We want a window cleaning robot for people in flats who can't safely reach the outside of their own windows. They lean out, put it on the pane with one hand, and it cleans the whole pane, framed or frameless, without driving off. Plan on 30,000 a year. It should take up no more than 240 x 240 mm on the glass, stand no higher than 100 mm, and weigh under 1.5 kg without water. It carries 150 ml of water and wets the glass ahead of itself whichever way it drives. I'd like a square metre done in 4 minutes, and no more than 5 mm left dirty along a frame. Missing up to 25 mm in the corners is fine.

It must never come down on anyone. On wet upright glass it has to hold at least twice its own full weight, and if the mains fails it has to stay put for 15 minutes so somebody can fetch it. There will also be a safety rope tied to it. That has to catch it after a 1 m fall, so count on 600 N. People will yank it off the glass, so allow 100 N on whatever they hold. Its own spray and dirty water must not get at the electrics.

It runs from our 24 V, 3 A adapter (72 W), which has a 5.5 x 2.1 barrel plug with an M8 x 1 locking collar. We're a plastics moulder with a hand assembly line. Our moulds open straight, with side slides at most, and the people on the line work mainly with screwdrivers and small presses.

**Design reasoning**

**What keeps it on the glass**

At the limits of the brief the robot weighs 1.65 kg full, or 16 N, so it has to resist 32 N on wet glass. Magnets need a partner that follows along the inside of the pane, and thick double glazing weakens their pull. That leaves suction.

The next question is what grips. Two spinning cloth discs could both drive and wipe, but wet cloth gives friction of only about 0.3, so they need 108 N of pressing force. A grooved rubber tread gives about 0.5 and needs 65 N. I choose two rubber tracks for grip and drive, with a separate pad that wipes and seals.

A pad fixed to the body would take much of the pressing force away from the tracks. So the pad sits on a plate that floats 2 mm on four posts and springs, and works at mid-travel. A bead under the plate presses into the back of the pad. Its middle line encloses 94.5 x 200.5 mm, or 189 cm², so 5 kPa gives about 95 N. A silicone lip seals the plate to the chassis and encloses slightly less than the bead, so the suction draws the plate onto the pad only gently. I estimate 19 N on the pad with the springs. The four edge feet take about 4 N, which leaves some 72 N for the tracks. The hold is then 0.5 x 72 + 0.3 x 19 = 42 N.

**The fan and its wet air**

A 67 mm impeller and its volute nearly fill the width between the drives. At 25,000 rpm the blade tips, at 32.6 mm radius, run at 85 m/s. With air at 1.2 kg/m³, 5 kPa is 0.58 of density times speed squared, which is reasonable for backward-curved blades. The bought brushless motor gives 15 mN m, or 39 W at the shaft. What it really needs depends on the leakage under the pad.

The rim runs at 88 m/s, which puts about 10 MPa in a thin ring of PA6-GF30. The wheel is moulded round a knurled brass hub, and its shroud is welded on. The hub's 2.97 mm bore presses onto the 3 mm shaft.

The exhaust is damp. Blowing it into the body would wet the boards, so a chimney moulded with the volute leads it out through slots in the deck, sealed by soft foam. The fan and plate screws sit in blind bosses, so none of them opens the suction space.

**Climbing**

Climbing takes 14.2 N of weight plus 0.3 x 19 N of pad drag, about 20 N. That is 10 N a track, or 0.16 N m at the belt's 15.9 mm pitch radius. With a quarter more for friction in the belt and its guides I allow 0.20 N m, or 0.25 N m if the pad drags at 0.6.

Each track has a 370-size brushed motor at 8,000 rpm, a single-start worm on a 30-tooth wheel, then 12:30 and 12:32 spur stages. That makes 200:1 and 40 rpm. At an estimated 39% efficiency, 4 mN m from the motor gives 0.31 N m, and 9 mN m at the current limit gives 0.70. A spur train alone would need a brake to stay put with the power off. The worm's lead angle is 4.8 degrees, so it should lock itself.

The loads rise along the train. A brass worm and an acetal worm wheel are enough at the start: at the current limit the wheel's pinion teeth see some 35 MPa, and acetal yields at about 65. The middle and output gears carry more, and are sintered steel. The 6 mm stainless output shaft runs in sintered bushes on both sides of the pulley. The track is a stock T5 x 250 x 16 belt with glass cord, on 20-tooth pulleys 75 mm apart. The idler slides 0.8 mm each way to tension it. There is no encoder: a gyroscope gives the heading and motor current shows a jam.

**Finding the edge**

A sprung, domed foot stands at each corner, 98 mm out both ways. It drops when the glass ends. The sleeve round it reaches 107.5 mm from the centre, 1.5 mm beyond the body, and yields along the diagonal when it meets a frame. One flag on the foot's stem cuts one light beam in both cases, so four sensors do the work of eight. A frame pushes each sleeve at 45 degrees to its way, so the sleeve has wings against cocking and slides in PTFE-thickened grease.

**Water both ways**

A pump with jets would need hoses and a pickup that works at any attitude. I use six piezo mesh discs instead, three at each end, fed by wicks from a felt in the tank. Each tank is 109 x 29.5 x 25 mm inside, 80 ml gross and about 75 ml after felt, lid rim and rounding. The discs aim 20 degrees down from 31 mm above the glass, so the mist lands about 85 mm ahead of them.

**Making it**

At 30,000 a year most of the pieces that aren't bought are moulded. The chassis is PC-ABS, in a straight two-plate mould. The cover is ABS, with slides for the nozzle mouths and the cooling slots. Gear cases and fan housing are PA6-GF30, to hold the gears and the fan motor stiffly. The foams, the felt and the microfibre pad are cut on steel-rule dies. Cover and chassis may shrink differently, so the cover screws pass 3.8 mm holes and only the lips locate the cover.

Motors, belts, discs, battery, socket, deck film, bushes and fasteners are bought. The socket takes the adapter's plug and collar.

**Wires, assembly and service**

Forty-two single wires run under the deck, with clips and fences keeping them off the tracks. The supply, spray and button leads have loops, so they can be plugged in with the cover held 60 mm up.

The drives, fan and spray units are built separately. Corners, fan, drives, board and battery go into the chassis from above and below. Handle, button, socket, spray units and deck film go on the cover, which is screwed down from below. The floating plate comes last, then the pad. For service the pad peels off its hook tapes, and holes in the plate give a screwdriver its way to the eight cover screws.

**Check against the brief**

- **Size and mass:** met as drawn. It measures 215 x 215 x 90 mm over sleeves, feet and handle, of the 240 x 240 x 100 allowed, and weighs 1.3 kg dry. What the model still lacks must fit into the 0.2 kg left.
- **Water:** met, 150 ml in two tanks, with nozzles at both ends.
- **Hold:** 42 N against 14.2 N full weight, three times, by sum. The friction values are to be tested, and so is the suction's reach once the pad has its film. On thick suds it may hold but not climb, so the grip there has to be measured, and the tread changed if it slips.
- **Mains failure:** missed on hold. The fan drops to 19,000 rpm and 2.9 kPa, which holds about 23 N. That is 1.6 times the full weight: enough to stay put, but less than the factor of two that it keeps on the mains. At 22 W, 20 minutes takes 7.3 Wh of the battery's 9.4 Wh. The 15 minutes are met by sum at that speed, to be tested. The step-up converter must hold the fan at 24,000 rpm: 4.6 kPa on 189 cm² gives 87 N, and 0.5 x 65 + 0.3 x 18 = 38 N of hold, against the 32 N that a robot at the brief's limits needs. That takes 44 W, or 11 Wh in 15 minutes before losses, so the battery must grow, which costs mass and room.
- **Rate:** 67 mm/s and a 206 mm pad give 2.4 minutes per square metre with half overlap, which leaves 1.6 of the 4 minutes for turns. To be tested.
- **Frames:** met where it drives up to a frame. The pad stops 4.3 mm short of it, with 5 allowed, and misses about 21 of the permitted 25 mm in the corners. Running alongside a frame depends on the steering and is to be tested.
- **Frameless edges:** missed. When a foot has dropped 1 mm, the glass ends 94 mm from the centre. Some 16 mm of pad still seals, but air can enter through the overhanging fabric. The pad needs an airtight film behind its wiping face. Under the film the suction may no longer reach out to the bead: at worst it acts on the glass only in the pad's opening, 72 x 156 mm or 112 cm², and lifts the plate. So the hold and the pad's pressure must then be measured, in mid-pane and at an edge, and the seal's lip drawn in if the plate lifts.
- **Rope:** the 5 mm steel pin sees about 177 MPa at 600 N over a 14.5 mm span, and even mild steel yields only at about 235. That the deck round it and the cover's screws hold isn't shown yet: they are to be drop-tested.
- **Handle:** 100 N is 25 N a screw. Whether the deck under the screws bears it has to be worked out and tested. The finger opening is only 18 mm high, so placing with one hand is to be tried, and the handle raised within the 10 mm left if fingers jam.
- **Adapter:** met, by sum of nominal values. Fan 50 W, both tracks at their limit 19 W, one spray row 5 W and the boards 2 W would make 76 W before charging. So the controller charges only while the tracks stand, and stops the spray when they draw more than 14 W together. That leaves 71 W at most, with the spray or without it. The current limits may stray by more than the last watt, so their tolerance has to be worked out and the tracks' limit lowered to suit. A robot plugged in only to clean might then never charge, so neither fan nor tracks start until the battery holds enough for the 15 minutes.
- **Spray and electrics:** missed, because the tracks' wells in the floor and the rope pin's slot in the deck are open. Each track needs a hood, each gear case a foam seal where it passes through the floor, and the rope pin's slot a foam seal from below. It has to be worked out how a hood closes round the side plate's lug and drains into the well, and how the pin's seal lets the chassis' two prongs through and leaves room for the rope. Elsewhere there are a sealed chimney, gasketed filler necks and watertight breathers; the main and corner boards are to be varnished. Small gaps remain: 0.15 mm round the nozzle mouths, and about 2.5 x 5 mm of each corner sleeve's slot in the floor. Bare cooling slots would let water straight in, so walls on the chassis stand about 3.5 mm behind them and reach 2 mm above them. There are eight slots in each flank and none in the middle, where the drive's lug leaves no room for a wall. The buzzer's holes and the gap round the button would leak too, so a soft, clear film, 0.2 mm thick, covers them and the lamp. With a flank uppermost, water can still run off the ends of the walls into the body, so these ends need closing, with a drain. That, the small gaps, the motors' cooling and the buzzer's loudness are to be tested.

The model that follows still lacks the stronger emergency supply, the pad's film, the track hoods, the foam seals at the gear cases and the rope pin, the closed ends of the cooling slots' walls, the boards' varnish, the buzzer and most of the boards' other electronic parts. I won't release it until all of them are in and have passed their tests.

Three production steps are still open: the tank lids and the impeller's shroud must be welded, the impeller must then be balanced, and the boards' parts must be soldered. The line has to be equipped for all three, or the soldering bought in.

design.py (build123d, millimetres) builds the pieces and their assembly, and ends with product, the parts list, where each made piece names the folder of its shop programs. Its other words: bodies: what moves as one, the first standing still; joins: how the copies of a body hold; joints: a tree, each at 0 in the pose drawn; holds_by: the pair that keeps a setting, or hand, or load; stops: copies that meet at the end of a range; couples: gears, screws, belts and cables; rolls: how it runs on the floor; springs: their two ends; cables: drawn only; order: each copy with the way it comes from, and how far; show: about six seconds of the product at work; along: threaded on before the wire is fixed; bends: pressed aside as the other moves; yearly: how many are made in a year; spec: the ratings, loads, sizes and flows of such a product; drives: what moves each axis; tools: tool points with their payload. Part 1 of 3:

FILE: design.py
"""Square window cleaning robot: suction fan, two tracks, floating pad, four edge feet, six ultrasonic nozzles."""
import math
from functools import cache

from build123d import *


sin = lambda angle: math.sin(math.radians(angle))
cos = lambda angle: math.cos(math.radians(angle))
tan = lambda angle: math.tan(math.radians(angle))
four = lambda x, y: [(x, -y), (x, y), (-x, y), (-x, -y)]
polar = lambda radius, angle, x=0: (x + radius * cos(angle), radius * sin(angle))
CUT = Mode.SUBTRACT

# Mouldings and thread-forming screws
WALL, RIB, DRAFT, FINE_DRAFT, LEAD_IN = 2, 1.2, 1, 0.6, 0.4
INSIDE_R, FINE_R = 0.8, 0.5  # inside corners: half a wall, or a quarter behind a face that shows and beside a fit
BOSS_D, PILOT_D, CLEAR_D, HEAD_ROOM_D = 6, 2.3, 3.2, 6.3  # for 2.9 screws
SMALL_BOSS_D, SMALL_PILOT_D, SMALL_CLEAR_D, SMALL_HEAD_ROOM_D = 4.6, 1.75, 2.4, 4.8  # for 2.2 screws

# Body
WIDTH, CORNER_R = 212, 8
SKIRT_Z, SKIRT_L, FLOOR_Z, SEAM_Z = 7.3, 178, 16.5, 19
FLOOR_TOP = FLOOR_Z + WALL
COVER_DRAFT, SHOULDER_Z, LEDGE_Z = 2, 48.5, 51
DECK_W, DECK_R, DECK_SLOPE, DECK_Z = 198, 20, 34, 61
CEILING_Z = DECK_Z - WALL
COVER_SCREWS, TOWER_D, TOWER_Z = four(96, 65) + four(66, 96), 10.4, 38
TOWER_SEAT_D, TOWER_HOLE_D = 7, 3.8  # cover and chassis may shrink 0.75 apart between opposite screws
VENTS, VENT_PITCH, VENT_W, VENT_H, VENT_Z = (-5, -4, -3, -2, 2, 3, 4, 5), 6, 2.5, 16, 34  # in both flanks, beside the drives' lugs
BAFFLE_AT, BAFFLE_L, BAFFLE_TOP = (99.2, 20.5), 28, 44  # walls behind the vents
SOCKET_AT, SOCKET_Z, SOCKET_D, SOCKET_FLAT, SOCKET_RECESS_D = (78, 69), 53, 8, 3.5, 20
FENDER_X, FENDER_Y, FENDER_TOP, FENCE_X, FENCE_Z = (70.2, 91), 60, 45.2, 71.3, 51.6  # walls between the wires and the tracks
EYE_AT, EYE_L, EYE_W, EYE_Z = (81, -FENDER_Y), 24, 9, 47.5  # pocket for the safety rope
ROPE_PIN_D, ROPE_PIN_L, ROPE_PIN_Z = 5, 20, 55.5
CLIP_Z, WIRE_CLIPS = 56, {"front spray": (47, -60, 2.3), "rear spray": (-47, 60, 2.3), "supply": (65.5, 49, 1.6)}  # x, y, slot
BUTTON_AT, BUTTON_D, BUTTON_PLAY, BUTTON_TRAVEL, LIGHT_AT, LIGHT_D = (-14, 38), 14, 0.4, 0.3, (-0.8, 38), 4
SOUNDER_AT = (-17.5, 46.8)
DECK_FILM, DECK_FILM_AT = (32, 30, 0.2), (-10, 41)  # over the button, the lamp and the sound holes

# Handle
HANDLE_TOP, HANDLE_LEFT, HANDLE_RIGHT = 90, -90.3, 86.3
LEFT_LEAN, LEFT_R, RIGHT_LEAN, RIGHT_R, HANDLE_EDGE_R = 18, 7, 30, 17, 3
HANDLE_W, HANDLE_DRAFT = 34, 5
ARCH_LEAN, NOTCH_L, NOTCH_Z, NOTCH_R, GRIP_L, GRIP_Z, GRIP_R = 10, 103, 83.5, 13.5, 96, 79.3, 11
HANDLE_SCREWS, HANDLE_SEAT_Z, TONGUE_X, TONGUE_TOP = four(60, 6.5), 76, 20, 85.5

# Pad and floating plate
PAD_Z, PAD_T, PAD_W = 3.9, 3, 206.4
PLATE_TRAVEL = 2
TREAD_Z = PAD_Z + PLATE_TRAVEL / 2  # where the tracks bear, and so where the glass lies: the pad works at mid-travel
PAD_OPENING, PAD_NOTCH_X, PAD_NOTCH_L = (72, 156), 70.5, 113
TAPE_W, TAPE_T, TAPE_LENGTHS = 20, 0.8, (88, 184, 28)
BEAD, BEAD_R, BEAD_W = (93, 199), 3, 1.5  # its inside: round the end tapes, between the side tapes
PLATE_Z = PAD_Z + PAD_T + TAPE_T
PLATE_W, PLATE_TOP, PLATE_OPENING = 205.4, PLATE_Z + 1.6, (64, 104)
PLATE_POSTS, POST_END_Z, PLATE_SPRING_D, WASHER_T = four(30, 64), 13, 15.5, 0.8
KERB, KERB_R, KERB_T, KERB_Z = (82, 168), 8, 1.6, 12  # the seal lies round it
SEAL_W, SEAL_H, SEAL_GRIP, LIP_REACH, LIP_T, LIP_PRELOAD = 2.6, 3, 0.2, 8, 0.6, 0.3

# Corners: +x runs inward along the diagonal
FOOT_PITCH, FOOT_D, DOME_H, FOOT_TRAVEL = 196, 15.4, TREAD_Z, 5.5
GATE_FLAT = FOOT_D / 2 - 0.5  # on the foot's inward side, so that the gate's vestige clears the sleeve
SLEEVE_D, COLLAR_D, COLLAR_Z = 19, 17.6, 14
SLEEVE_Z = TREAD_Z + 0.3
SLEEVE_TOP = FLOOR_Z - 0.2
CORNER_TRAVEL, NECK_D, KEY_W, KEY_END, SLOT_END, TAIL_W, TAIL_END = 2.5, 7.6, 4.6, 25, 36, 11, 33.5
GUIDE_TOP, CAP_Z, CAP_TOP, STEM_W, STEM_TOP, FOOT_SEAT_Z = 21, 21.2, 23, 4.2, 24, 4.5
WING_X, WING_L, WING_SPAN = 9, 4, 21  # wings on sleeve and cap keep a push from the side from cocking them
CAP_SCREWS, CORNER_POSTS, CORNER_PLUG_X = [(8.5, 0), (22.5, 0)], [(23, 9), (23, -9)], 28.5
CORNER_BOARD, CORNER_BOARD_X, CORNER_BOARD_Z, CORNER_BOARD_T = (22, 25), 21, 27, 1.2
OPTO_X, OPTO, OPTO_SLOT, BEAM_H = 15.5, (5, 14, 14.5), (5, 12), 12
BEAM_Z = CORNER_BOARD_Z + CORNER_BOARD_T + BEAM_H
DROP_TRIP, BUMP_TRIP = 0.8, 1.2  # how far the foot drops, or the sleeve yields, until the flag reaches the beam's middle
FLAG_SEAT_Z, FLAG_TOP, CORNER_SPRING_D, CORNER_SPRING_Z = 25.5, BEAM_Z + 1.5, 4.4, 18.6

# Fan
IMPELLER_D, EYE_D, BLADES, SHROUD_Z, SHROUD_T, BLADE_TOP, BACK_T = 67, 34, 9, 20, 1.3, 26.3, 1.4
BLADE_T, BLADE_ROOT_R = 1.2, 0.7
BACK_VANES, BACK_VANE_R, BACK_VANE_H = 9, (15, 22), 1.2  # they draw cooling air through the motor
IMPELLER_HUB_D, IMPELLER_HUB_Z, HUB_GROOVE = 5.5, (SHROUD_Z - 1, BLADE_TOP + BACK_T + BACK_VANE_H), (4.7, 22.5, 24.5)  # groove: diameter, from, to
INTAKE_D, INTAKE_Z, INTAKE_SLOPE, GRILLE_RINGS, GRILLE_PITCH, GRILLE_HOLE_D = 37.6, 12, 29, 4, 4, 2.2
TONGUE_R, SCROLL_X, SCROLL_R, OUTER_SCROLL_X, OUTLET_Y = 35, -3, 38, 4, -33
OUTER_SCROLL_R = SCROLL_R + OUTER_SCROLL_X - SCROLL_X
CHIMNEY_AT, CHIMNEY, CHIMNEY_WALL, CHIMNEY_GASKET_T = (36.7, -38.2), (10.8, 15.6), 1.7, 5  # leads the wet exhaust out through the deck
CHIMNEY_TOP = CEILING_Z - 0.6 * CHIMNEY_GASKET_T  # the soft gasket follows the chimney when the suction draws the floor down
HOUSING_Z, ROOF_Z, EAR_TOP, FAN_SEAT_Z, GASKET_T = 19.2, 31.5, 23.2, 33, 1
FAN_SCREWS = [polar(OUTER_SCROLL_R + 7.5, 220, OUTER_SCROLL_X), polar(TONGUE_R + 7.5, 330),
              polar(SCROLL_R + 7.5, 45, SCROLL_X), polar(SCROLL_R + 7.5, 135, SCROLL_X)]
FAN_MOTOR_D, FAN_MOTOR_H, FAN_MOTOR_SCREWS = 36, 23, [polar(11, a) for a in (90, 210, 330)]
FAN_SHAFT_D, HUB_BORE = 3, 2.97
COOLING_D, COOLING_HOLES = 5, [polar(11.5, a) for a in (30, 150, 270)]
PORT_AT, PORT_TOP = (16, 48.5), 24
FRAME_X, FRAME_Y, FRAME_T, FRAME_TOP, FRAME_LOW = 46.5, 53.3, 1.7, 35.5, 25.9  # walls that carry the suction from the floor to the drives

# Track drive: x along the track, y up from the axles, z outward from the joint of case and lid
DRIVE_X, WHEELBASE = 57, 75
BELT_PITCH, PULLEY_TEETH, PULLEY_R, TREAD_R, TRACK_W, TRACK_Z = 5, 20, 15.5, 19.5, 16, 17.5  # T5 x 250 belt
TRACK_SET = 0.4  # a free tread stands so far proud, and settles under the suction
AXLE_Z = TREAD_Z + TREAD_R - TRACK_SET
MODULE, PINION_TEETH, WHEEL_TEETH, OUTPUT_TEETH, SHIFT, BACKLASH = 0.6, 12, 30, 32, 0.3, 0.06
WORM_D, WORM_L, WORM_LEAD, WORM_BORE = 7.2, 10, math.pi * MODULE, 2
OUTPUT_X, IDLER_X = -WHEELBASE / 2, WHEELBASE / 2
MIDDLE_X = OUTPUT_X + MODULE * (PINION_TEETH + OUTPUT_TEETH) / 2
WHEEL_X = MIDDLE_X + MODULE * (PINION_TEETH + WHEEL_TEETH) / 2
WORM_Y = (MODULE * WHEEL_TEETH + WORM_D) / 2
WHEEL_W, MIDDLE_Z, MIDDLE_TOP, OUTPUT_Z, THRUST_Z, END_PLAY = 4, 2.7, 7.2, 7.8, 12.5, 0.2
CASE_LEFT, CASE_RIGHT, CASE_BOTTOM, CASE_TOP, CASE_R, CASE_WALL = -50.5, 46, -12.2, 26.8, 5, 1.6
CASE_FLOOR, CASE_DEPTH, LID_DEPTH, LID_SEAT = 13.7, 15.5, 6.4, 2.5
LID_SCREWS = [(CASE_LEFT + CASE_R, CASE_TOP - CASE_R), (CASE_RIGHT - CASE_R, CASE_TOP - CASE_R), (5, CASE_BOTTOM + CASE_R)]
MOTOR_D, MOTOR_L, MOTOR_NOSE_D, MOTOR_HOLE_R, MOTOR_PLAY, LEAD_X = 24.4, 30.8, 6.4, 8.5, 0.1, 33  # the sizes of a 370 can, M3 holes at 17
KNURL_D, MOTOR_PAD, MOTOR_PAD_X, BULKHEAD_X = 2.06, (14, 8, 2), 11, -0.85 - MOTOR_PLAY
GEAR_PIN_D, GEAR_PIN_L, GEAR_PIN_Z = 2, 20, -5.3
SPACER_D, SPACER_L, SPACER_Z, TAKE_UP = 6, 15, 17.3, 0.8  # the idler's axle, which slides so far each way to tension the track
NUT_AF, NUT_H, NUT_Z = 5.5, 2.4, 12
SHAFT_D, JOURNAL_D, SHAFT_PLAY, FLAT_AT = 6, 4, 0.04, 2
MAIN_BUSH_D, MAIN_BUSH_END, OUTER_BUSH_D, OUTER_BUSH_Z, OUTER_BUSH_END = 9, 18.5, 7, 31, 35
BUSH_GRIP = 0.05  # besides, each bush is caught between its seat and the gear or the shaft's shoulder
HUB_Z, SIDE_Z, SIDE_SCREWS, SIDE_SEAT_Z = MAIN_BUSH_END + END_PLAY, 34, [(-11, -4), (11, 4)], 24
WELL_X = (DRIVE_X + CASE_DEPTH - 0.2, DRIVE_X + SIDE_Z + WALL + 0.5)  # the track's opening in the floor
LUG_Y, LUG_T, CASE_LUGS, SIDE_LUG = 3.3, 2.5, [(CASE_LEFT - 4.8, 8), (CASE_RIGHT + 4.8, 8)], (0, 41)  # (x, z)

# Spray unit, as it lies behind the -y face
NOZZLE_PITCH, MOUTH_W, MOUTH_H, MOUTH_Z, THROAT_D = 38.5, 17.6, 18.8, 31.3, 6.6
NOZZLES = [-NOZZLE_PITCH, 0, NOZZLE_PITCH]
DISC_Y, DISC_Z, NOZZLE_TILT = 93, 36, 20
DISC_D, DISC_T, SEAT_D, SEAT_T, SEAT_GRIP, WICK_D, FELT_T = 16, 0.7, 18.5, 1.7, 1.4, 7, 3
LEAD_ANGLES = [45, 45, 135]  # where each disc's lead leaves it
TANK_L, TANK_W, TANK_BACK, TANK_Z, TANK_TOP, TANK_WALL = 112, 32.5, 55, 22, 48.5, 1.5  # 75 ml
TANK_Y = TANK_BACK + TANK_W / 2
TANK_SCREWS, FILLER_AT, FILLER_D, FILLER_Z = [(-61, -72), (61, -72)], (-44, -71), 13, 59.5
TAB_L, SCOOP_D, SCOOP_X, SCOOP_Z, STRAP_L, STUD_D = 19, 18, 21.5, 54.5, 24, 3.5  # from the filler's middle
BREATHER_AT, BREATHER_D = (0, -TANK_Y), 8
NECK_TOP, NECK_GASKET = FILLER_Z - WALL - 1.4, (19, 14, 2)
FELT, FELT_Y = (TANK_L - 14, TANK_TOP - TANK_Z - TANK_WALL - 1.6), TANK_BACK + TANK_WALL + 0.4
CARRIER_L, CARRIER_T, CARRIER_Y, CARRIER_SEAT_Y = 114, 1.5, 102.8, 96
CARRIER_SCREWS = [(-NOZZLE_PITCH / 2, DISC_Z), (NOZZLE_PITCH / 2, DISC_Z)]
END_SCREWS, END_HOLE_D = [(-51.5, 30), (51.5, 30)], 2.8  # at the carrier's ends, so that every disc is clamped from both sides

# Boards and battery
BOARD_T, BOARD_Z, BOARD_W, BOARD_FRONT, BOARD_REAR, BOARD_NOTCH_R = 1.6, 36.5, 83, -19.5, 53, 21.5
BOARD_LEFT, BOARD_STEP = -49.5, 3.5  # it is wider behind the left motor
ROOF_POSTS, FLOOR_POSTS = [(-26.5, -6), (26.5, -6)], [(-37, 48.5), (37, 48.5)]
BUTTON_BOARD, BUTTON_BOARD_AT, BUTTON_BOARD_TOP, BUTTON_SCREWS = (51, 17), (-5.5, 38), 51.5, [(-26.5, 38), (6.5, 38)]
BUTTON_PLUG_AT, SIDE_PLUG, SWITCH_H = (15.5, 38), (8, 10.5, 3.7), 4.3
BUTTON_FLANGE = (CEILING_Z - BUTTON_PLAY - 1.4, CEILING_Z - BUTTON_PLAY)
BATTERY, CUSHION = (58, 30, 25), (52, 24, 3)
BATTERY_Y = BATTERY[1] / 2 + FRAME_T / 2 + 0.2 - FRAME_Y
PLUG_SERIES = {"XH": (2.5, 4.9, 5.8, 9.8), "PH": (2, 3.9, 4.5, 8), "ZH": (1.5, 3, 3.5, 5.6)}  # JST: pitch, ends, depth, mated height
PLUGS = {  # series, poles, x, y, turn
    "supply": ("XH", 2, 37, 37, 90), "battery": ("XH", 3, -28, -15, 0), "fan": ("XH", 4, 26.5, 11, 90),
    "right motor": ("PH", 2, 37.5, 21, 90), "left motor": ("PH", 2, -37.5, -5, 90),
    "corner 1": ("ZH", 3, 37.3, -16, 0), "corner 2": ("ZH", 3, 28, 49.5, 0),
    "corner 3": ("ZH", 3, -28, 49.5, 0), "corner 4": ("ZH", 3, -37.3, -16, 0),
    "front spray": ("ZH", 6, 28, -16, 0), "rear spray": ("ZH", 6, -38, 36, 90), "button": ("ZH", 5, 28.5, 39, 90)}

# Springs: wire, outside diameter, active coils, free length, fitted length
PLATE_SPRING = (0.6, PLATE_SPRING_D, 2.5, 12, FLOOR_Z - PLATE_TOP)
FOOT_SPRING = (0.4, 8, 4, 13, COLLAR_Z - FOOT_SEAT_Z)
CORNER_SPRING = (0.35, CORNER_SPRING_D, 6, 13.5, SLOT_END - KEY_END)

# Where the modules stand
HALF_TURNS = [Rot(0, 0, 0), Rot(0, 0, 180)]
DRIVES = [turn * Plane.YZ.offset(DRIVE_X).location * Pos(0, AXLE_Z) for turn in HALF_TURNS]
CORNERS = [Rot(0, 0, 90 * k) * Pos(FOOT_PITCH / 2, -FOOT_PITCH / 2) * Rot(0, 0, 135) for k in range(4)]
DRIVE_SCREWS = [(DRIVE_X + z, x) for x, z in (*CASE_LUGS, SIDE_LUG)]
FRONT = Plane.XZ  # its normal points to -y
LUG_PLANE = Plane((0, 0, 0), x_dir=(1, 0, 0), z_dir=(0, -1, 0))


def both_sides(places):
    return [*places, *[(-x, -y) for x, y in places]]


def nozzle_plane(x, offset=0):
    """Square to the jet of the nozzle at x, offset outward from its disc."""
    return Plane((x, -DISC_Y, DISC_Z), x_dir=(1, 0, 0), z_dir=(0, -cos(NOZZLE_TILT), -sin(NOZZLE_TILT))).offset(offset)


# ---------------------------------------------------------------- sketches and features

def disc(diameter, *places):
    with BuildSketch() as sketch:
        with Locations(*places or [(0, 0)]):
            Circle(diameter / 2)
    return sketch.sketch


def oblong(length, width, radius=0, *places):
    with BuildSketch() as sketch:
        with Locations(*places or [(0, 0)]):
            RectangleRounded(length, width, radius) if radius else Rectangle(length, width)
    return sketch.sketch


def slot(start, end, width):
    with BuildSketch() as sketch:
        SlotCenterPoint((Vector(start) + Vector(end)) / 2, end, width)
    return sketch.sketch


def oval(width, height, *places):
    with BuildSketch() as sketch:
        with Locations(*places or [(0, 0)]):
            Ellipse(width / 2, height / 2)
    return sketch.sketch


def straight(sketch, start, end, mode=Mode.ADD, on=Plane.XY):
    """Extrudes a sketch between two levels over a plane."""
    extrude(on.offset(start) * sketch, end - start, dir=on.z_dir, mode=mode)


def edges_at(shape, level, axis=Axis.Z):
    return shape.edges().filter_by_position(axis, level - 0.01, level + 0.01)


def drafted(sketch, start, end, mode=Mode.ADD, on=Plane.XY, draft=DRAFT, root=0, tip=0):
    """The same, narrowing by the draft from start to end. root: a fillet to the face that it stands on; tip: a radius round its end."""
    with BuildPart() as prism:
        extrude(sketch, abs(end - start), taper=draft)
        if tip:
            fillet(edges_at(prism, abs(end - start)), tip)
        if root:
            ground = extrude(oblong(2 * WIDTH, 2 * WIDTH), -1)
            fillet([edge for edge in edges_at(prism, 0) if edge.length < WIDTH], root)
            add(ground, mode=CUT)
        if end < start:
            mirror(about=Plane.XY, mode=Mode.REPLACE)
    add(on.offset(start) * prism.part, mode=mode)


def turned(profile, mode=Mode.ADD, places=((0, 0),), on=Plane.XY):
    """Revolves a profile of (radius, level) points at each place."""
    with BuildPart() as body:
        with BuildSketch(Plane.XZ):
            Polygon(*profile, align=None)
        revolve(axis=Axis.Z)
    add([on * (Pos(place) * body.part) for place in places], mode=mode)


def bore(diameter, mouth, end, places=((0, 0),), on=Plane.XY, lead=LEAD_IN):
    """Holes with a lead-in chamfer at the mouth."""
    radius, way = diameter / 2, math.copysign(lead, end - mouth)
    turned([(0, mouth), (radius + lead, mouth), (radius, mouth + way), (radius, end), (0, end)], CUT, places, on)


def deep_pilot(mouth, end, places):
    """The hole for a 2.9 screw in a tall boss: beyond the screw's reach it cores the boss out with draft."""
    reach = mouth + math.copysign(8, end - mouth)
    bore(PILOT_D, mouth, reach, places)
    drafted(disc(PILOT_D, *places), reach, end, CUT, draft=1.5)


def tooth_outline(teeth, shift=0, backlash=BACKLASH, turn=0):
    """Involute gear of 20 degrees, with a tooth on +x before it is turned."""
    pitch = MODULE * teeth / 2
    base, tip, root = pitch * cos(20), pitch + MODULE * (1 + shift), pitch - MODULE * (1.25 - shift)
    involute = lambda radius: math.tan(math.acos(min(base / radius, 1))) - math.acos(min(base / radius, 1))
    thickness = MODULE * (math.pi / 2 + 2 * shift * tan(20)) - backlash
    half = lambda radius: math.degrees(thickness / 2 / pitch + involute(pitch) - involute(radius))
    foot, step = max(root, base), 360 / teeth
    flank = [foot, (foot + tip) / 2, tip]
    with BuildSketch() as sketch:
        with BuildLine():
            for angle in (turn + k * step for k in range(teeth)):
                ThreePointArc(*[polar(r, angle - half(r)) for r in flank])
                Line(polar(tip, angle - half(tip)), polar(tip, angle + half(tip)))
                ThreePointArc(*[polar(r, angle + half(r)) for r in flank])
                gap = [polar(foot, angle + half(foot)), polar(foot, angle + step - half(foot))]
                ThreePointArc(gap[0], polar(root, angle + step / 2), gap[1]) if foot > root else Line(*gap)
        make_face()
    return sketch.sketch


def flatted(diameter, *flats):
    """A round with flats, at those heights over its centre."""
    with BuildSketch() as sketch:
        Circle(diameter / 2)
        with Locations(*[(0, flat + math.copysign(diameter / 2, flat)) for flat in flats]):
            Rectangle(diameter, diameter, mode=CUT)
    return sketch.sketch


# ---------------------------------------------------------------- cover, handle, chassis

def cover_skin(inset=0):
    """The stepped body, or the room inside it at that inset."""
    shoulder, ledge, deck = SHOULDER_Z - inset * tan((DECK_SLOPE + COVER_DRAFT) / 2), LEDGE_Z - inset, DECK_Z - inset
    lean = inset + (shoulder - SEAM_Z) * tan(COVER_DRAFT)
    step = inset / cos(DECK_SLOPE) - inset * tan(DECK_SLOPE)
    square = lambda width, radius, less: oblong(width - 2 * less, width - 2 * less, radius - less)
    with BuildPart() as skin:
        drafted(square(WIDTH, CORNER_R, inset), SEAM_Z, shoulder, draft=COVER_DRAFT)
        drafted(square(WIDTH, CORNER_R, lean), shoulder, ledge, draft=DECK_SLOPE)
        drafted(square(DECK_W, DECK_R, step), ledge, deck, draft=DECK_SLOPE)
        for level in (deck, shoulder):
            fillet(skin.edges().filter_by_position(Axis.Z, level - 0.01, level + 0.01), 1)
        fillet(skin.faces().filter_by(Plane.XY).sort_by(Axis.Z)[1].outer_wire().edges(), 0.8)
    return skin.part


def mouths():
    return oval(MOUTH_W, MOUTH_H, *[(x, MOUTH_Z) for x in NOZZLES])


def vents():
    return oblong(VENT_W, VENT_H, 1.2, *[(k * VENT_PITCH, VENT_Z) for k in VENTS])


def sound_holes():
    return disc(1.5, *[(BUTTON_AT[0] + 3 * k, SOUNDER_AT[1] + 4) for k in range(-2, 3)])


def exhaust_slots():
    return oblong(2.5, CHIMNEY[1] - 1, 1, *[(CHIMNEY_AT[0] + 3.8 * k, CHIMNEY_AT[1]) for k in (-1, 0, 1)])


def filler_recess(margin=0):
    """Round the plug's flange, tab and strap, from the filler's middle."""
    return slot((0, 0), (TAB_L - 5, 0), 21 + 2 * margin) + slot((0, 0), (0, STRAP_L), 9 + 2 * margin)


def scoops(margin=0):
    return disc(SCOOP_D + 2 * margin, *both_sides([(FILLER_AT[0] + SCOOP_X, FILLER_AT[1])]))


def socket_section(play=0):
    return flatted(SOCKET_D + 2 * play, SOCKET_FLAT + play)


def rope_slot():
    """The saddle of the rope pin, open downward through the floor of its pocket."""
    radius, length = ROPE_PIN_D / 2 + 0.05, ROPE_PIN_L + 0.4
    with BuildPart() as saddle:
        with Locations((*EYE_AT, ROPE_PIN_Z)):
            Cylinder(radius, length, rotation=(0, 90, 0))
        drafted(oblong(length, 2 * radius, 0, EYE_AT), ROPE_PIN_Z, EYE_Z - WALL, draft=-3)
    return saddle.part


def fence_ends(width, reach):
    """Walls in line with the gear cases, from their ends toward the fenders."""
    spans = [(CASE_RIGHT + 1, reach), (-reach, CASE_LEFT - 1)]
    return [oblong(width, high - low, 0, *both_sides([(FENCE_X, (low + high) / 2)])) for low, high in spans]


def make_cover():
    fillers, (eye_x, eye_y), cheeks = [turn * Pos(FILLER_AT) for turn in HALF_TURNS], EYE_AT, ROPE_PIN_D + 6.4
    with BuildPart() as room:
        add(cover_skin(WALL))
        # Screw bosses, and the undersides of the recesses in the deck
        drafted(disc(BOSS_D + 0.7, *COVER_SCREWS), CEILING_Z, TOWER_Z, CUT)
        drafted(disc(BOSS_D + 0.3, *both_sides(TANK_SCREWS)), CEILING_Z, TANK_TOP + WALL, CUT, root=FINE_R)
        drafted(disc(SMALL_BOSS_D + 0.3, *BUTTON_SCREWS), CEILING_Z, BUTTON_BOARD_TOP, CUT, root=FINE_R)
        for filler in fillers:
            straight(filler * filler_recess(WALL), CEILING_Z, FILLER_Z - WALL, CUT)
        drafted(scoops(1.7), CEILING_Z, SCOOP_Z - WALL, CUT, draft=10, root=FINE_R, tip=INSIDE_R + WALL)
        drafted(disc(SOCKET_RECESS_D + 2 * WALL, SOCKET_AT), CEILING_Z, SOCKET_Z - WALL, CUT, root=FINE_R, tip=INSIDE_R + WALL)
        # Rope pocket, the cheeks round the pin's ends, and ribs that lead the rope's pull to the walls and two screws
        drafted(oblong(EYE_W + 2 * WALL, EYE_L + 2 * WALL, 5, EYE_AT), CEILING_Z, EYE_Z - WALL, CUT, root=FINE_R)
        drafted(oblong(ROPE_PIN_L + 5.4, cheeks, 0, EYE_AT), CEILING_Z, EYE_Z + 1, CUT, draft=FINE_DRAFT)
        beams = [((WIDTH / 2 + FENCE_X + 2) / 2, eye_y + side * (cheeks - 2.6) / 2) for side in (1, -1)]  # astride the fender
        drafted(oblong(WIDTH / 2 - FENCE_X - 2, 2.6, 0, *beams), CEILING_Z, TOWER_Z + 1.5, CUT, draft=FINE_DRAFT)
        drafted(slot((eye_x - 3, eye_y - EYE_L / 2), COVER_SCREWS[4], 1.7), CEILING_Z, EYE_Z - WALL, CUT, draft=FINE_DRAFT)
        # Fences over the gear cases and clips under the deck keep the leads' loops from the tracks
        drafted(oblong(1.4, 2 * FENDER_Y - 8, 0, *both_sides([(FENCE_X, 0)])), CEILING_Z, FENCE_Z, CUT, draft=FINE_DRAFT, root=FINE_R)
        for end in fence_ends(1.4, FENDER_Y - 4):
            drafted(end, CEILING_Z, FENDER_TOP + 0.5, CUT, draft=FINE_DRAFT)
        for x, y, width in WIRE_CLIPS.values():
            drafted(oblong(1.4, 5, 0, *[(x + side * (width + 1.4) / 2, y) for side in (1, -1)]), CEILING_Z, CLIP_Z - 2.5, CUT, draft=FINE_DRAFT)
    with BuildPart() as cover:
        add(cover_skin())
        add(room.part, mode=CUT)
        deep_pilot(TOWER_Z, LEDGE_Z, COVER_SCREWS)
        bore(PILOT_D, TANK_TOP + WALL, CEILING_Z + 0.3, both_sides(TANK_SCREWS))
        bore(SMALL_PILOT_D, BUTTON_BOARD_TOP, CEILING_Z, BUTTON_SCREWS)
        # Nozzle mouths in the leading and trailing faces, slots for cooling air in the flanks
        for way in (1, -1):
            straight(mouths(), way * (WIDTH / 2 - 4), way * WIDTH / 2, CUT, FRONT)
            straight(vents(), way * (WIDTH / 2 - 4), way * WIDTH / 2, CUT, Plane.YZ)
        # Hollow towers that locate and carry the handle
        drafted(disc(TOWER_D - 0.4, *HANDLE_SCREWS), DECK_Z, HANDLE_SEAT_Z + 1, root=INSIDE_R)
        drafted(disc(HEAD_ROOM_D + 0.5, *HANDLE_SCREWS), CEILING_Z, HANDLE_SEAT_Z - WALL, CUT)
        bore(HEAD_ROOM_D, HANDLE_SEAT_Z + 1, HANDLE_SEAT_Z, HANDLE_SCREWS)
        straight(disc(CLEAR_D, *HANDLE_SCREWS), HANDLE_SEAT_Z - WALL, HANDLE_SEAT_Z, CUT)
        # Fillers, each with a scoop for a finger under the plug's tab and a hole for its stud
        for filler in fillers:
            straight(filler * filler_recess(), FILLER_Z, DECK_Z, CUT)
            straight(filler * disc(STUD_D, (0, STRAP_L)), FILLER_Z - WALL, FILLER_Z, CUT)
        drafted(scoops(), DECK_Z, SCOOP_Z, CUT, draft=10, tip=INSIDE_R)
        bore(FILLER_D + 1, FILLER_Z, FILLER_Z - WALL, both_sides([FILLER_AT]))
        # Supply socket, keyed by its flat; button, indicator, sound holes and exhaust
        drafted(disc(SOCKET_RECESS_D, SOCKET_AT), DECK_Z, SOCKET_Z, CUT, tip=INSIDE_R)
        straight(Pos(SOCKET_AT) * socket_section(0.1), SOCKET_Z - WALL, SOCKET_Z, CUT)
        bore(BUTTON_D + 0.5, DECK_Z, CEILING_Z, [BUTTON_AT])
        straight(disc(LIGHT_D, LIGHT_AT) + sound_holes() + exhaust_slots(), CEILING_Z, DECK_Z, CUT)
        # The rope is tied round a steel pin across this pocket
        drafted(oblong(EYE_W, EYE_L, 3, EYE_AT), DECK_Z, EYE_Z, CUT, tip=INSIDE_R)
        add(rope_slot(), mode=CUT)
    return cover.part


def arch(length, top, radius):
    """The outline of the finger opening, or of the seam round it."""
    lean = (top - DECK_Z) * tan(ARCH_LEAN)
    with BuildSketch() as sketch:
        Polygon((-length / 2, DECK_Z), (length / 2, DECK_Z), (length / 2 - lean, top), (lean - length / 2, top), align=None)
        fillet(sketch.vertices().group_by(Axis.Y)[-1], radius)
    return sketch.sketch


def handle_section(inset=0):
    half, height = HANDLE_W / 2 - inset, HANDLE_TOP + 1 - DECK_Z
    lean = height * tan(HANDLE_DRAFT)
    with BuildSketch() as sketch:
        Polygon((-half, DECK_Z), (half, DECK_Z), (half - lean, DECK_Z + height), (lean - half, DECK_Z + height), align=None)
    return sketch.sketch


def handle_skin(inset=0):
    left, right = HANDLE_LEFT + inset / cos(LEFT_LEAN), HANDLE_RIGHT - inset / cos(RIGHT_LEAN)
    top = HANDLE_TOP - inset
    with BuildPart() as skin:
        with BuildSketch(FRONT) as side:
            Polygon((left, DECK_Z), (right, DECK_Z), (right - (top - DECK_Z) * tan(RIGHT_LEAN), top),
                    (left + (top - DECK_Z) * tan(LEFT_LEAN), top), align=None)
            fillet(side.vertices().group_by(Axis.Y)[-1].sort_by(Axis.X)[0], LEFT_R - inset)
            fillet(side.vertices().group_by(Axis.Y)[-1].sort_by(Axis.X)[-1], RIGHT_R - inset)
        extrude(amount=HANDLE_W, both=True)
        straight(handle_section(inset), -WIDTH / 2, WIDTH / 2, Mode.INTERSECT, Plane.YZ)
        fillet([e for e in skin.edges() if e.center().Z > DECK_Z + 1 and abs(e.center().Y) > 1], HANDLE_EDGE_R - inset)
    return skin.part


def make_handle():
    with BuildPart() as room:
        add(handle_skin(WALL))
        drafted(disc(BOSS_D + 0.5, *HANDLE_SCREWS), HANDLE_TOP, HANDLE_SEAT_Z, CUT)
        drafted(oblong(RIB + 0.2, HANDLE_W, 0, (-28, 0), (0, 0), (28, 0)), HANDLE_TOP, NOTCH_Z + 0.3, CUT)  # ribs of the grip
    with BuildPart() as handle:
        add(handle_skin())
        add(room.part, mode=CUT)
        straight(arch(NOTCH_L, NOTCH_Z, NOTCH_R), -HANDLE_W, HANDLE_W, CUT, FRONT)
        deep_pilot(HANDLE_SEAT_Z, HANDLE_TOP - WALL, HANDLE_SCREWS)
    return handle.part


def make_handle_liner():
    with BuildSketch() as band:
        add(arch(NOTCH_L, NOTCH_Z, NOTCH_R))
        add(arch(GRIP_L, GRIP_Z, GRIP_R), mode=CUT)
    with BuildPart() as liner:
        drafted(band.sketch, 0, HANDLE_W / 2 + 1, on=FRONT, draft=FINE_DRAFT)
        straight(handle_section(), -WIDTH / 2, WIDTH / 2, Mode.INTERSECT, Plane.YZ)
        face = max((f for f in liner.faces() if f.normal_at().Y < -0.9), key=lambda f: f.area)
        inside = lambda p: DECK_Z + 1 < p.Z < (GRIP_Z + NOTCH_Z) / 2 and abs(p.X) + (p.Z - DECK_Z) * tan(ARCH_LEAN) < GRIP_L / 2 + 1
        fillet([e for e in face.edges() if inside(e @ 0.5) and (e @ 0.5).Z < GRIP_Z + 0.5], 2.7)
        # Tongues between the handle's side walls
        reach = HANDLE_W / 2 - WALL - (TONGUE_TOP - DECK_Z) * tan(HANDLE_DRAFT) - 0.05
        drafted(oblong(2.4, 3, 0, (-TONGUE_X, TONGUE_TOP - 1.5), (TONGUE_X, TONGUE_TOP - 1.5)), 0, reach, on=FRONT, draft=FINE_DRAFT)
        mirror(about=FRONT)
    return liner.part


def corner_slot(margin=0):
    """The sleeve's way in the chassis: the wide part stops its neck both ways, the narrow part holds the spring."""
    play = 0.2
    with BuildSketch() as sketch:
        add(slot((play, 0), (CORNER_TRAVEL + 0.1, 0), NECK_D + 2 * (play + margin)))
        add(oblong(SLOT_END + margin, KEY_W + 2 * (play + margin), 0, ((SLOT_END + margin) / 2, 0)))
    return sketch.sketch


def kerb_outline(grown=0):
    return oblong(KERB[0] + 2 * grown, KERB[1] + 2 * grown, KERB_R + grown)


def make_chassis():
    inner, cradle_top = WIDTH - 2 * WALL, ROOF_Z + 11
    with BuildPart() as guide:
        straight(corner_slot(1.3), FLOOR_TOP, GUIDE_TOP)
        rails = [(WING_X + CORNER_TRAVEL / 2, side * (WING_SPAN / 2 - 1)) for side in (1, -1)]
        straight(oblong(WING_L + CORNER_TRAVEL, 1.4, 0, *rails), FLOOR_TOP, GUIDE_TOP)
        drafted(disc(SMALL_BOSS_D + 0.3, *CORNER_POSTS), FLOOR_TOP, CORNER_BOARD_Z, root=INSIDE_R)
        bore(SMALL_PILOT_D, CORNER_BOARD_Z, CORNER_BOARD_Z - 6.2, CORNER_POSTS, lead=0.3)
    with BuildPart() as way:
        drafted(corner_slot(), FLOOR_Z, GUIDE_TOP, draft=FINE_DRAFT)
    with BuildPart() as chassis:
        # Floor and black band, notched for the corner sleeves
        drafted(oblong(WIDTH, WIDTH, CORNER_R), FLOOR_TOP, SKIRT_Z)
        drafted(oblong(inner - 0.4, inner - 0.4, CORNER_R - WALL), SKIRT_Z, FLOOR_Z, CUT)
        fillet(chassis.edges().filter_by_position(Axis.Z, FLOOR_Z - 0.01, FLOOR_Z + 0.01), 0.8)
        drafted(oblong(40.6, 40.6, 0, *four(SKIRT_L / 2 + 20, SKIRT_L / 2 + 20)), SKIRT_Z, FLOOR_Z, CUT, draft=2)
        fillet([e for e in chassis.edges() if SKIRT_Z < e.center().Z < FLOOR_Z - 2 and max(abs(e.center().X), abs(e.center().Y)) > WIDTH / 2 - 0.5
                and abs((e % 0).Z) > 0.9], 0.6)
        straight(oblong(WIDTH, WIDTH, CORNER_R) - oblong(inner - 3, inner - 3, CORNER_R - WALL), FLOOR_TOP, SEAM_Z)
        # Lips that locate the cover
        lip = inner / 2 - 0.2 - RIB / 2
        straight(oblong(RIB, 170, 0, (lip, 0), (-lip, 0)) + oblong(30, RIB, 0, *four(70, lip)), SEAM_Z, SEAM_Z + 2)
        # A deep frame round the fan, which runs into the drives' bosses, and ribs under the tanks
        for length, top, root in ((2 * DRIVE_SCREWS[0][0], FRAME_LOW, INSIDE_R), (2 * DRIVE_X - 4, FRAME_TOP, 0)):
            drafted(oblong(length, FRAME_T, 0, *both_sides([(0, FRAME_Y)])), FLOOR_TOP, top, draft=FINE_DRAFT, root=root)
        drafted(oblong(FRAME_T, 2 * FRAME_Y, 0, *both_sides([(FRAME_X, 0)])), FLOOR_TOP, FRAME_LOW, draft=FINE_DRAFT, root=INSIDE_R)
        straight(oblong(120, RIB, 0, *both_sides([(0, 72), (0, 88)])) + oblong(RIB, 88 - FRAME_Y, 0, *four(FRAME_X, (88 + FRAME_Y) / 2)), FLOOR_TOP, FLOOR_TOP + 2.8)
        # Under the floor: the kerb with the seal's groove round it, and ribs inside it
        drafted(kerb_outline(), FLOOR_Z, KERB_Z, draft=FINE_DRAFT)
        drafted(kerb_outline(-KERB_T + 0.05), KERB_Z, FLOOR_Z, CUT, draft=FINE_DRAFT, tip=INSIDE_R)
        groove = SEAL_W - 2 * SEAL_GRIP
        straight(kerb_outline(groove + RIB) - kerb_outline(groove), FLOOR_Z, FLOOR_Z - SEAL_H + 0.6)
        for rib in (oblong(KERB[0] - KERB_T, 1.4, 0, (0, 0), (0, 40), (0, -40)), oblong(1.4, KERB[1] - KERB_T)):
            drafted(rib, FLOOR_Z, KERB_Z + 0.4, draft=FINE_DRAFT, root=FINE_R)
        # Perforated intake and the pressure port
        radius = INTAKE_D / 2
        drafted(disc(INTAKE_D + 6), FLOOR_Z, INTAKE_Z, draft=INTAKE_SLOPE, root=INSIDE_R)
        turned([(0, INTAKE_Z + 1.6), (radius - 0.8, INTAKE_Z + 1.6), (radius - 0.1, INTAKE_Z + 3), (radius, FLOOR_TOP), (0, FLOOR_TOP)], CUT)
        grille = [(0, 0)] + [polar(GRILLE_PITCH * ring, 60 * k / ring) for ring in range(1, GRILLE_RINGS + 1) for k in range(6 * ring)]
        straight(disc(GRILLE_HOLE_D, *grille), INTAKE_Z, INTAKE_Z + 2, CUT)
        for ring_d in (42, 50):  # a labyrinth under the impeller keeps air from running back into its eye
            straight(disc(ring_d + 1.5) - disc(ring_d - 1.5), FLOOR_TOP, SHROUD_Z - 0.5)
        drafted(disc(3.4, PORT_AT), FLOOR_TOP, PORT_TOP)
        straight(disc(1.2, PORT_AT), FLOOR_Z, PORT_TOP, CUT)
        # Baffles stop the water that comes through the cooling slots
        drafted(oblong(1.7, BAFFLE_L, 0, *four(*BAFFLE_AT)), FLOOR_TOP, BAFFLE_TOP, draft=FINE_DRAFT, root=INSIDE_R)
        # Fenders keep the wires off the tracks
        drafted(oblong(FENDER_X[1] - FENDER_X[0], WALL, 0, *four(sum(FENDER_X) / 2, FENDER_Y)), FLOOR_TOP, FENDER_TOP, draft=FINE_DRAFT, root=INSIDE_R)
        for end in fence_ends(1.7, FENDER_Y):
            drafted(end, FLOOR_TOP, FENDER_TOP, draft=FINE_DRAFT, root=INSIDE_R)
        # Wells of the two drives, two prongs that shut the rope pin in, and the drives' bosses
        case = oblong(CASE_DEPTH + LID_DEPTH + 2, CASE_RIGHT - CASE_LEFT + 1, 1, (DRIVE_X + (CASE_DEPTH - LID_DEPTH + 1.2) / 2, (CASE_LEFT + CASE_RIGHT) / 2))
        well = case + oblong(WELL_X[1] - WELL_X[0], WHEELBASE + 2 * TREAD_R + 3, 2, (sum(WELL_X) / 2, 0))
        for turn in HALF_TURNS:
            straight(turn * well, FLOOR_Z, FLOOR_TOP + INSIDE_R, CUT)
        prongs = [(EYE_AT[0] + side * (EYE_W + ROPE_PIN_L) / 4, EYE_AT[1]) for side in (1, -1)]
        drafted(oblong(4, 2.4, 0, *prongs), FLOOR_TOP, ROPE_PIN_Z - ROPE_PIN_D / 2 - 0.2, draft=FINE_DRAFT)
        drafted(disc(BOSS_D + 0.3, *both_sides(DRIVE_SCREWS)), FLOOR_TOP, AXLE_Z + LUG_Y, root=FINE_R)
        bore(PILOT_D, AXLE_Z + LUG_Y, FLOOR_TOP, both_sides(DRIVE_SCREWS))
        # Guides of the four corners, and posts for their boards
        add([corner * guide.part for corner in CORNERS])
        add([corner * way.part for corner in CORNERS], mode=CUT)
        # Towers for the cover screws: their seats and holes have play, and the lips alone locate the cover
        drafted(disc(TOWER_D, *COVER_SCREWS), FLOOR_TOP, TOWER_Z + 1, root=INSIDE_R)
        drafted(disc(TOWER_SEAT_D + 0.2, *COVER_SCREWS), FLOOR_Z, TOWER_Z - WALL, CUT)
        bore(TOWER_SEAT_D, TOWER_Z + 1, TOWER_Z, COVER_SCREWS)
        straight(disc(TOWER_HOLE_D, *COVER_SCREWS), TOWER_Z - WALL, TOWER_Z, CUT)
        # Blind bosses for fan, pad plate and board: no hole opens the suction space
        straight(disc(BOSS_D, *FAN_SCREWS), FLOOR_TOP, HOUSING_Z + 1)
        drafted(disc(BOSS_D, *FAN_SCREWS), FLOOR_Z, INTAKE_Z - 0.2)
        bore(PILOT_D, HOUSING_Z + 1, INTAKE_Z + 1, FAN_SCREWS)
        drafted(disc(BOSS_D, *PLATE_POSTS), FLOOR_Z, POST_END_Z)
        straight(disc(BOSS_D, *PLATE_POSTS), FLOOR_TOP, FLOOR_TOP + 2.7)
        bore(PILOT_D, POST_END_Z, FLOOR_TOP + 1.3, PLATE_POSTS)
        drafted(disc(BOSS_D, *FLOOR_POSTS), FLOOR_TOP, BOARD_Z, root=FINE_R)
        drafted(oblong(3, 3, 0, *[(x, FRAME_Y - 1.5) for x, _ in FLOOR_POSTS]), FLOOR_TOP, FRAME_TOP, draft=FINE_DRAFT)
        drafted(disc(2.8, *FLOOR_POSTS), FLOOR_Z, BOARD_Z - 8, CUT)
        bore(SMALL_PILOT_D, BOARD_Z, BOARD_Z - 6, FLOOR_POSTS, lead=0.3)
        # Battery cradle: the frame is its front wall and the fan's chimney its right one
        drafted(oblong(BATTERY[0] + 4, FRAME_T, 0, (0, -FRAME_Y)), FLOOR_TOP, cradle_top, draft=FINE_DRAFT)
        drafted(oblong(FRAME_T, 10, 0, (-BATTERY[0] / 2 - 1.15, 5 - FRAME_Y)), FLOOR_TOP, cradle_top, draft=FINE_DRAFT)
    return chassis.part


# ---------------------------------------------------------------- pad

def pad_outline(width):
    """The square of pad and plate, cut away where the sleeves stand and yield."""
    yielded = FOOT_PITCH / 2 - CORNER_TRAVEL * cos(45)
    with BuildSketch() as sketch:
        Rectangle(width, width)
        add(oblong(30, 30, 0, *four(SKIRT_L / 2 + 15, SKIRT_L / 2 + 15)), mode=CUT)
        add(disc(SLEEVE_D + 1, *four(yielded, yielded)), mode=CUT)
    return sketch.sketch


def pad_shape():
    with BuildSketch() as sketch:
        add(pad_outline(PAD_W))
        add(oblong(*PAD_OPENING, 10), mode=CUT)
        add(oblong(80, PAD_NOTCH_L, 4, *both_sides([(PAD_NOTCH_X + 40, 0)])), mode=CUT)
    return sketch.sketch


def make_pad():
    with BuildPart() as pad:
        extrude(pad_shape(), PAD_T)
    return pad.part


def make_tape(length):
    with BuildPart() as tape:
        extrude(oblong(length, TAPE_W), TAPE_T)
    return tape.part


def make_pad_plate():
    rim_top, cup_top, cup_d = PLATE_TOP + 2, FLOOR_Z - PLATE_TRAVEL, 13
    rib, rib_l, flank, inner, outer = 1.5, 168, 54, 96, 101.5
    track_slots = oblong(23, PAD_NOTCH_L - 2, 2, *both_sides([(PAD_NOTCH_X + 12.5, 0)]))
    with BuildPart() as plate:
        straight(pad_outline(PLATE_W), PLATE_Z, PLATE_TOP)
        # Stiffening ribs, outside the plain face that the seal's lip slides on
        ribs = (oblong(2 * flank + rib, rib, 0, *both_sides([(0, inner)])) + oblong(rib_l, rib, 0, *both_sides([(0, outer)]))
                + oblong(rib, rib_l, 0, *both_sides([(outer, 0)]))
                + oblong(rib, outer - inner, 0, *[(x, side * (inner + outer) / 2) for x in range(-40, 41, 20) for side in (1, -1)])
                + oblong(outer - flank + rib, rib, 0, *four((outer + flank) / 2, 60), *four((outer + flank) / 2, 74))
                + oblong(rib, outer - 60, 0, *four(flank, (outer + 60) / 2), *four(80, (outer + 60) / 2)))
        straight(ribs, PLATE_TOP, rim_top)
        straight(oblong(*PLATE_OPENING, 8) + track_slots, PLATE_Z, PLATE_TOP, CUT)
        straight(disc(2.5, *both_sides([(x, y) for x in range(-18, 19, 6) for y in (58, 63, 68)])), PLATE_Z, PLATE_TOP, CUT)
        # A bead presses into the pad, so that no air passes between the hooks of the tapes.
        # It encloses more than the seal's lip does, so that the suction draws the plate onto the pad.
        bead = lambda grown: oblong(BEAD[0] + 2 * grown, BEAD[1] + 2 * grown, BEAD_R + grown)
        straight(bead(BEAD_W) - bead(0), PLATE_Z, PAD_Z + PAD_T - 0.6)
        straight(disc(7, *COVER_SCREWS), PLATE_Z, PLATE_TOP, CUT)  # the driver's way to the cover screws
        # Cups that ride on the chassis' posts
        drafted(disc(cup_d, *PLATE_POSTS), PLATE_TOP, cup_top)
        drafted(disc(10.2, *PLATE_POSTS), PLATE_Z, POST_END_Z, CUT)
        bore(BOSS_D + 0.8, cup_top, POST_END_Z, PLATE_POSTS)
    return plate.part


def make_plate_seal():  # 50 Shore A; the lip points outward, so that the suction presses it onto the plate
    inside, outside, neck, tip = -SEAL_GRIP, SEAL_W - SEAL_GRIP, FLOOR_Z - SEAL_H, PLATE_TOP - LIP_PRELOAD
    with BuildPart() as seal:
        with BuildSketch(Plane.XZ), Locations((KERB[0] / 2, 0)):
            Polygon((inside, FLOOR_Z), (inside, neck - 0.5), (1.1, neck - 0.5), (LIP_REACH, tip), (LIP_REACH + 0.4, tip + LIP_T),
                    (outside, neck + 0.1), (outside, FLOOR_Z), align=None)
        sweep(path=kerb_outline().wire())
    return seal.part


def make_spring(wire, outer, coils, free, fitted):
    with BuildPart() as spring:
        turned([(outer / 2 - wire, 0), (outer / 2, 0), (outer / 2, fitted), (outer / 2 - wire, fitted)])
    return spring.part


# ---------------------------------------------------------------- corners

def stem_section(width):
    with BuildSketch() as sketch:
        Rectangle(width, width)
        chamfer(sketch.vertices(), 0.7)
    return sketch.sketch


def wings():
    return oblong(WING_L, WING_SPAN, 1, (WING_X, 0))


def make_corner_sleeve():  # neck, key, wings and cap slide in PTFE-thickened silicone grease
    with BuildPart() as sleeve:
        drafted(disc(SLEEVE_D), COLLAR_Z, SLEEVE_Z, draft=FINE_DRAFT)
        fillet(sleeve.edges().sort_by(Axis.Z)[0], 0.4)
        drafted(disc(SLEEVE_D), COLLAR_Z, COLLAR_Z + 0.3, draft=45)
        straight(disc(COLLAR_D), COLLAR_Z, SLEEVE_TOP)
        # Tail and wings under the floor, neck and key through it
        straight(slot((0, 0), (TAIL_END - TAIL_W / 2, 0), TAIL_W) + wings(), COLLAR_Z, SLEEVE_TOP)
        drafted(disc(NECK_D) + oblong(KEY_END, KEY_W, 0, (KEY_END / 2, 0)), SLEEVE_TOP, CAP_Z, draft=FINE_DRAFT)
        drafted(oblong(8, 2, 0.6, (OPTO_X, 0)), CAP_Z, SLEEVE_TOP, CUT)
        bore(SMALL_PILOT_D, CAP_Z, COLLAR_Z + 1, CAP_SCREWS, lead=0.3)
        drafted(disc(FOOT_D + 0.7), SLEEVE_Z, COLLAR_Z, CUT, draft=FINE_DRAFT)
        drafted(stem_section(STEM_W + 0.35), COLLAR_Z, CAP_Z, CUT, draft=FINE_DRAFT)
    return sleeve.part


def make_corner_cap():
    with BuildPart() as cap:
        straight(slot((0, 0), (TAIL_END - 5, 0), 10) + wings(), CAP_Z, CAP_TOP)
        bore(SMALL_CLEAR_D, CAP_TOP, CAP_Z, CAP_SCREWS, lead=0.2)
        straight(stem_section(STEM_W - 0.05), CAP_Z, CAP_TOP, CUT)
    return cap.part

def make_foot():
    radius, wall, skirt_top = FOOT_D / 2, 1.4, COLLAR_Z - FOOT_TRAVEL
    dome_r = (radius ** 2 + DOME_H ** 2) / (2 * DOME_H)
    with BuildPart() as foot:
        with BuildSketch(Plane.XZ):
            with BuildLine():
                RadiusArc((0, 0), (radius, DOME_H), -dome_r)
                Polyline((radius, DOME_H), (radius - 0.1, skirt_top), (radius - wall + 0.1, skirt_top), (radius - wall, DOME_H + 0.4))
                RadiusArc((radius - wall, DOME_H + 0.4), (0, wall), dome_r - wall)
                Line((0, wall), (0, 0))
            make_face()
        revolve(axis=Axis.Z)
        # A flat for the gate, with the wall kept even behind it
        drafted(disc(FOOT_D - wall) & oblong(FOOT_D, FOOT_D, 0, (GATE_FLAT - wall + radius, 0)), DOME_H - 1, skirt_top)
        with BuildSketch(Plane.XZ):
            Polygon((GATE_FLAT - 0.1, 0), (GATE_FLAT, DOME_H), (GATE_FLAT - 0.1, skirt_top), (radius + 1, skirt_top), (radius + 1, 0), align=None)
        extrude(amount=radius, both=True, mode=CUT)
        # Square stem, and four ribs that seat the spring
        for span, bottom in ((6.6, 1.2), (9.6, 2)):
            straight(oblong(span, 1) + oblong(1, span), bottom, FOOT_SEAT_Z)
        drafted(stem_section(STEM_W), 1, STEM_TOP, draft=FINE_DRAFT)
        bore(SMALL_PILOT_D, STEM_TOP, STEM_TOP - 7, lead=0.2)
    return foot.part


def make_flag():  # on the glass the beam passes in the angle between nose and blade
    beam, blade = BEAM_Z - TREAD_Z, lambda end: oblong(end - 2, 1.4, 0, (end / 2 + 1, 0))
    with BuildPart() as flag:
        drafted(disc(7.6), FLAG_TOP, CAP_TOP, draft=FINE_DRAFT)
        drafted(blade(OPTO_X + 2), FLAG_TOP, beam + DROP_TRIP, draft=FINE_DRAFT)  # the nose cuts it when the foot drops off an edge
        drafted(blade(OPTO_X - BUMP_TRIP), FLAG_TOP, beam - 2, draft=FINE_DRAFT)  # the blade cuts it when the sleeve yields at a frame
        drafted(disc(SMALL_HEAD_ROOM_D + 0.2), FLAG_TOP, FLAG_SEAT_Z, CUT, draft=FINE_DRAFT)
        straight(stem_section(STEM_W - 0.35), CAP_TOP, STEM_TOP, CUT)
        straight(disc(SMALL_CLEAR_D), STEM_TOP, FLAG_SEAT_Z, CUT)
    return flag.part


def make_optocoupler():  # EE-SX1042, whose deep slot takes the foot's whole stroke
    (length, width, height), (gap, depth) = OPTO, OPTO_SLOT
    with BuildPart() as opto:
        straight(oblong(length, width), 0, height)
        straight(oblong(length, gap), height - depth, height, CUT)
    return opto.part


def corner_board_shape():
    return oblong(*CORNER_BOARD, 2, (CORNER_BOARD_X, 0))


def make_corner_board():
    with BuildPart() as board:
        extrude(corner_board_shape() - disc(SMALL_CLEAR_D, *CORNER_POSTS), CORNER_BOARD_T)
    return board.part


# ---------------------------------------------------------------- fan

def scroll(offset):
    """The volute's inner outline, with its outlet to the chimney, grown by offset."""
    tongue, first, second = TONGUE_R + offset, SCROLL_R + offset, OUTER_SCROLL_R + offset
    high = OUTLET_Y + offset
    meet = (math.sqrt(tongue ** 2 - high ** 2), high)
    with BuildSketch() as sketch:
        with BuildLine():
            RadiusArc(meet, (tongue, 0), -tongue)
            CenterArc((SCROLL_X, 0), first, 0, 180)
            CenterArc((OUTER_SCROLL_X, 0), second, 180, 90)
            Polyline((OUTER_SCROLL_X, -second), (CHIMNEY_AT[0], -second), (CHIMNEY_AT[0], high), meet)
        make_face()
        fillet(sketch.vertices().sort_by_distance((*meet, 0))[0], 0.9)
    return sketch.sketch


def chimney(offset):
    return oblong(CHIMNEY[0] + 2 * offset, CHIMNEY[1] + 2 * offset, 1.5 + offset, CHIMNEY_AT)


def make_fan_housing():
    collar_d, collar_top = FAN_MOTOR_D + 2 * WALL, FAN_SEAT_Z + 6
    with BuildPart() as housing:
        drafted(scroll(WALL), HOUSING_Z, ROOF_Z, tip=INSIDE_R + WALL)
        drafted(chimney(CHIMNEY_WALL), HOUSING_Z, CHIMNEY_TOP, draft=FINE_DRAFT)
        for x, y in FAN_SCREWS:
            inward = 1 - 5 / math.hypot(x, y)
            drafted(slot((x, y), (x * inward, y * inward), 9), HOUSING_Z, EAR_TOP)
        drafted(disc(collar_d + 0.3), ROOF_Z, collar_top, root=INSIDE_R)
        drafted(disc(SMALL_BOSS_D + 0.5, *ROOF_POSTS), ROOF_Z, BOARD_Z, root=INSIDE_R)
        stop_y = BATTERY_Y + BATTERY[1] / 2 + 0.4
        drafted(oblong(1.5, 8, 0, (12, stop_y + 4), (-12, stop_y + 4)), ROOF_Z, collar_top - 1)  # stops for the battery
        drafted(scroll(0), HOUSING_Z, ROOF_Z - WALL, CUT, tip=INSIDE_R)
        drafted(chimney(0), HOUSING_Z, CHIMNEY_TOP, CUT, draft=FINE_DRAFT)
        # Motor seat, raised to clear the screw heads, and open to the motor's cooling holes
        drafted(disc(FAN_MOTOR_D - 1), ROOF_Z - WALL, FAN_SEAT_Z - WALL, CUT, draft=15, tip=INSIDE_R)
        drafted(disc(FAN_MOTOR_D + 0.5), collar_top, FAN_SEAT_Z, CUT, tip=FINE_R)
        straight(disc(10.1) + disc(2.8, *FAN_MOTOR_SCREWS) + disc(COOLING_D, *COOLING_HOLES), FAN_SEAT_Z - WALL, FAN_SEAT_Z, CUT)
        bore(HEAD_ROOM_D, HOUSING_Z, HOUSING_Z + 1, FAN_SCREWS, lead=0.3)
        straight(disc(CLEAR_D, *FAN_SCREWS), HOUSING_Z, EAR_TOP, CUT)
        bore(SMALL_PILOT_D, BOARD_Z, ROOF_Z - 0.7, ROOF_POSTS, lead=0.3)
    return housing.part


def fan_gasket_shape():
    return scroll(WALL + 1) + chimney(CHIMNEY_WALL + 1) - scroll(-0.5) - chimney(-0.5)


def make_fan_gasket():
    with BuildPart() as gasket:
        extrude(fan_gasket_shape(), GASKET_T)
    return gasket.part


def chimney_gasket_shape():
    return chimney(5.5) - chimney(-0.4) - oblong(BATTERY[0] + 0.4, WIDTH)  # narrower beside the battery


def make_chimney_gasket():
    with BuildPart() as gasket:
        extrude(chimney_gasket_shape(), CHIMNEY_GASKET_T)
    return gasket.part


def blades(thickness):
    """Backward-curved vanes for a fan that turns anticlockwise from above."""
    with BuildSketch() as vane:
        with BuildLine() as line:
            ThreePointArc(polar(EYE_D / 2 + 1.2, 0), polar(25.5, -30), polar(IMPELLER_D / 2 - 1.5, -56))
        SlotArc(line.wire(), thickness)
    with BuildSketch() as sketch:
        with PolarLocations(0, BLADES):
            add(vane.sketch)
    return sketch.sketch


def make_impeller_hub():  # knurled on both lands
    radius, (bottom, top), (groove_d, low, high) = IMPELLER_HUB_D / 2, IMPELLER_HUB_Z, HUB_GROOVE
    with BuildPart() as hub:
        turned([(0, bottom), (radius, bottom), (radius, low), (groove_d / 2, low), (groove_d / 2, high), (radius, high), (radius, top), (0, top)])
        bore(HUB_BORE, top, bottom, lead=0.3)
    return hub.part


def make_impeller():  # the welded wheel is balanced on its hub by nicks in the back plate's rim, which are not drawn
    (bottom, top), (root, tip), back = IMPELLER_HUB_Z, BACK_VANE_R, BLADE_TOP + BACK_T
    with BuildPart() as impeller:
        turned([(0, bottom), (4.2, bottom), (4.6, BLADE_TOP - 1), (5.6, BLADE_TOP), (IMPELLER_D / 2, BLADE_TOP), (IMPELLER_D / 2, back),
                (5.6, back), (5.4, top), (0, top)])
        drafted(blades(BLADE_T), BLADE_TOP, SHROUD_Z + SHROUD_T - 0.4, draft=FINE_DRAFT, root=BLADE_ROOT_R)
        with BuildSketch(Plane.XY.offset(back)), PolarLocations((root + tip) / 2, BACK_VANES):
            Rectangle(tip - root, 1)
        extrude(amount=BACK_VANE_H)
        straight(disc(HUB_GROOVE[0]), bottom, top, CUT)
        for land in zip(IMPELLER_HUB_Z, HUB_GROOVE[1:]):
            straight(disc(IMPELLER_HUB_D), *land, CUT)
    return impeller.part


def make_impeller_shroud():
    eye, top = EYE_D / 2, SHROUD_Z + SHROUD_T
    with BuildPart() as shroud:
        turned([(eye - 0.6, FLOOR_Z - 0.5), (eye + 1.2, FLOOR_Z - 0.5), (eye + 1.3, SHROUD_Z), (IMPELLER_D / 2, SHROUD_Z),
                (IMPELLER_D / 2, top), (eye + 0.2, top), (eye - 0.4, top - 0.8)])
        straight(blades(BLADE_T), top - 0.4, top, CUT)  # grooves that take the vanes for welding
    return shroud.part
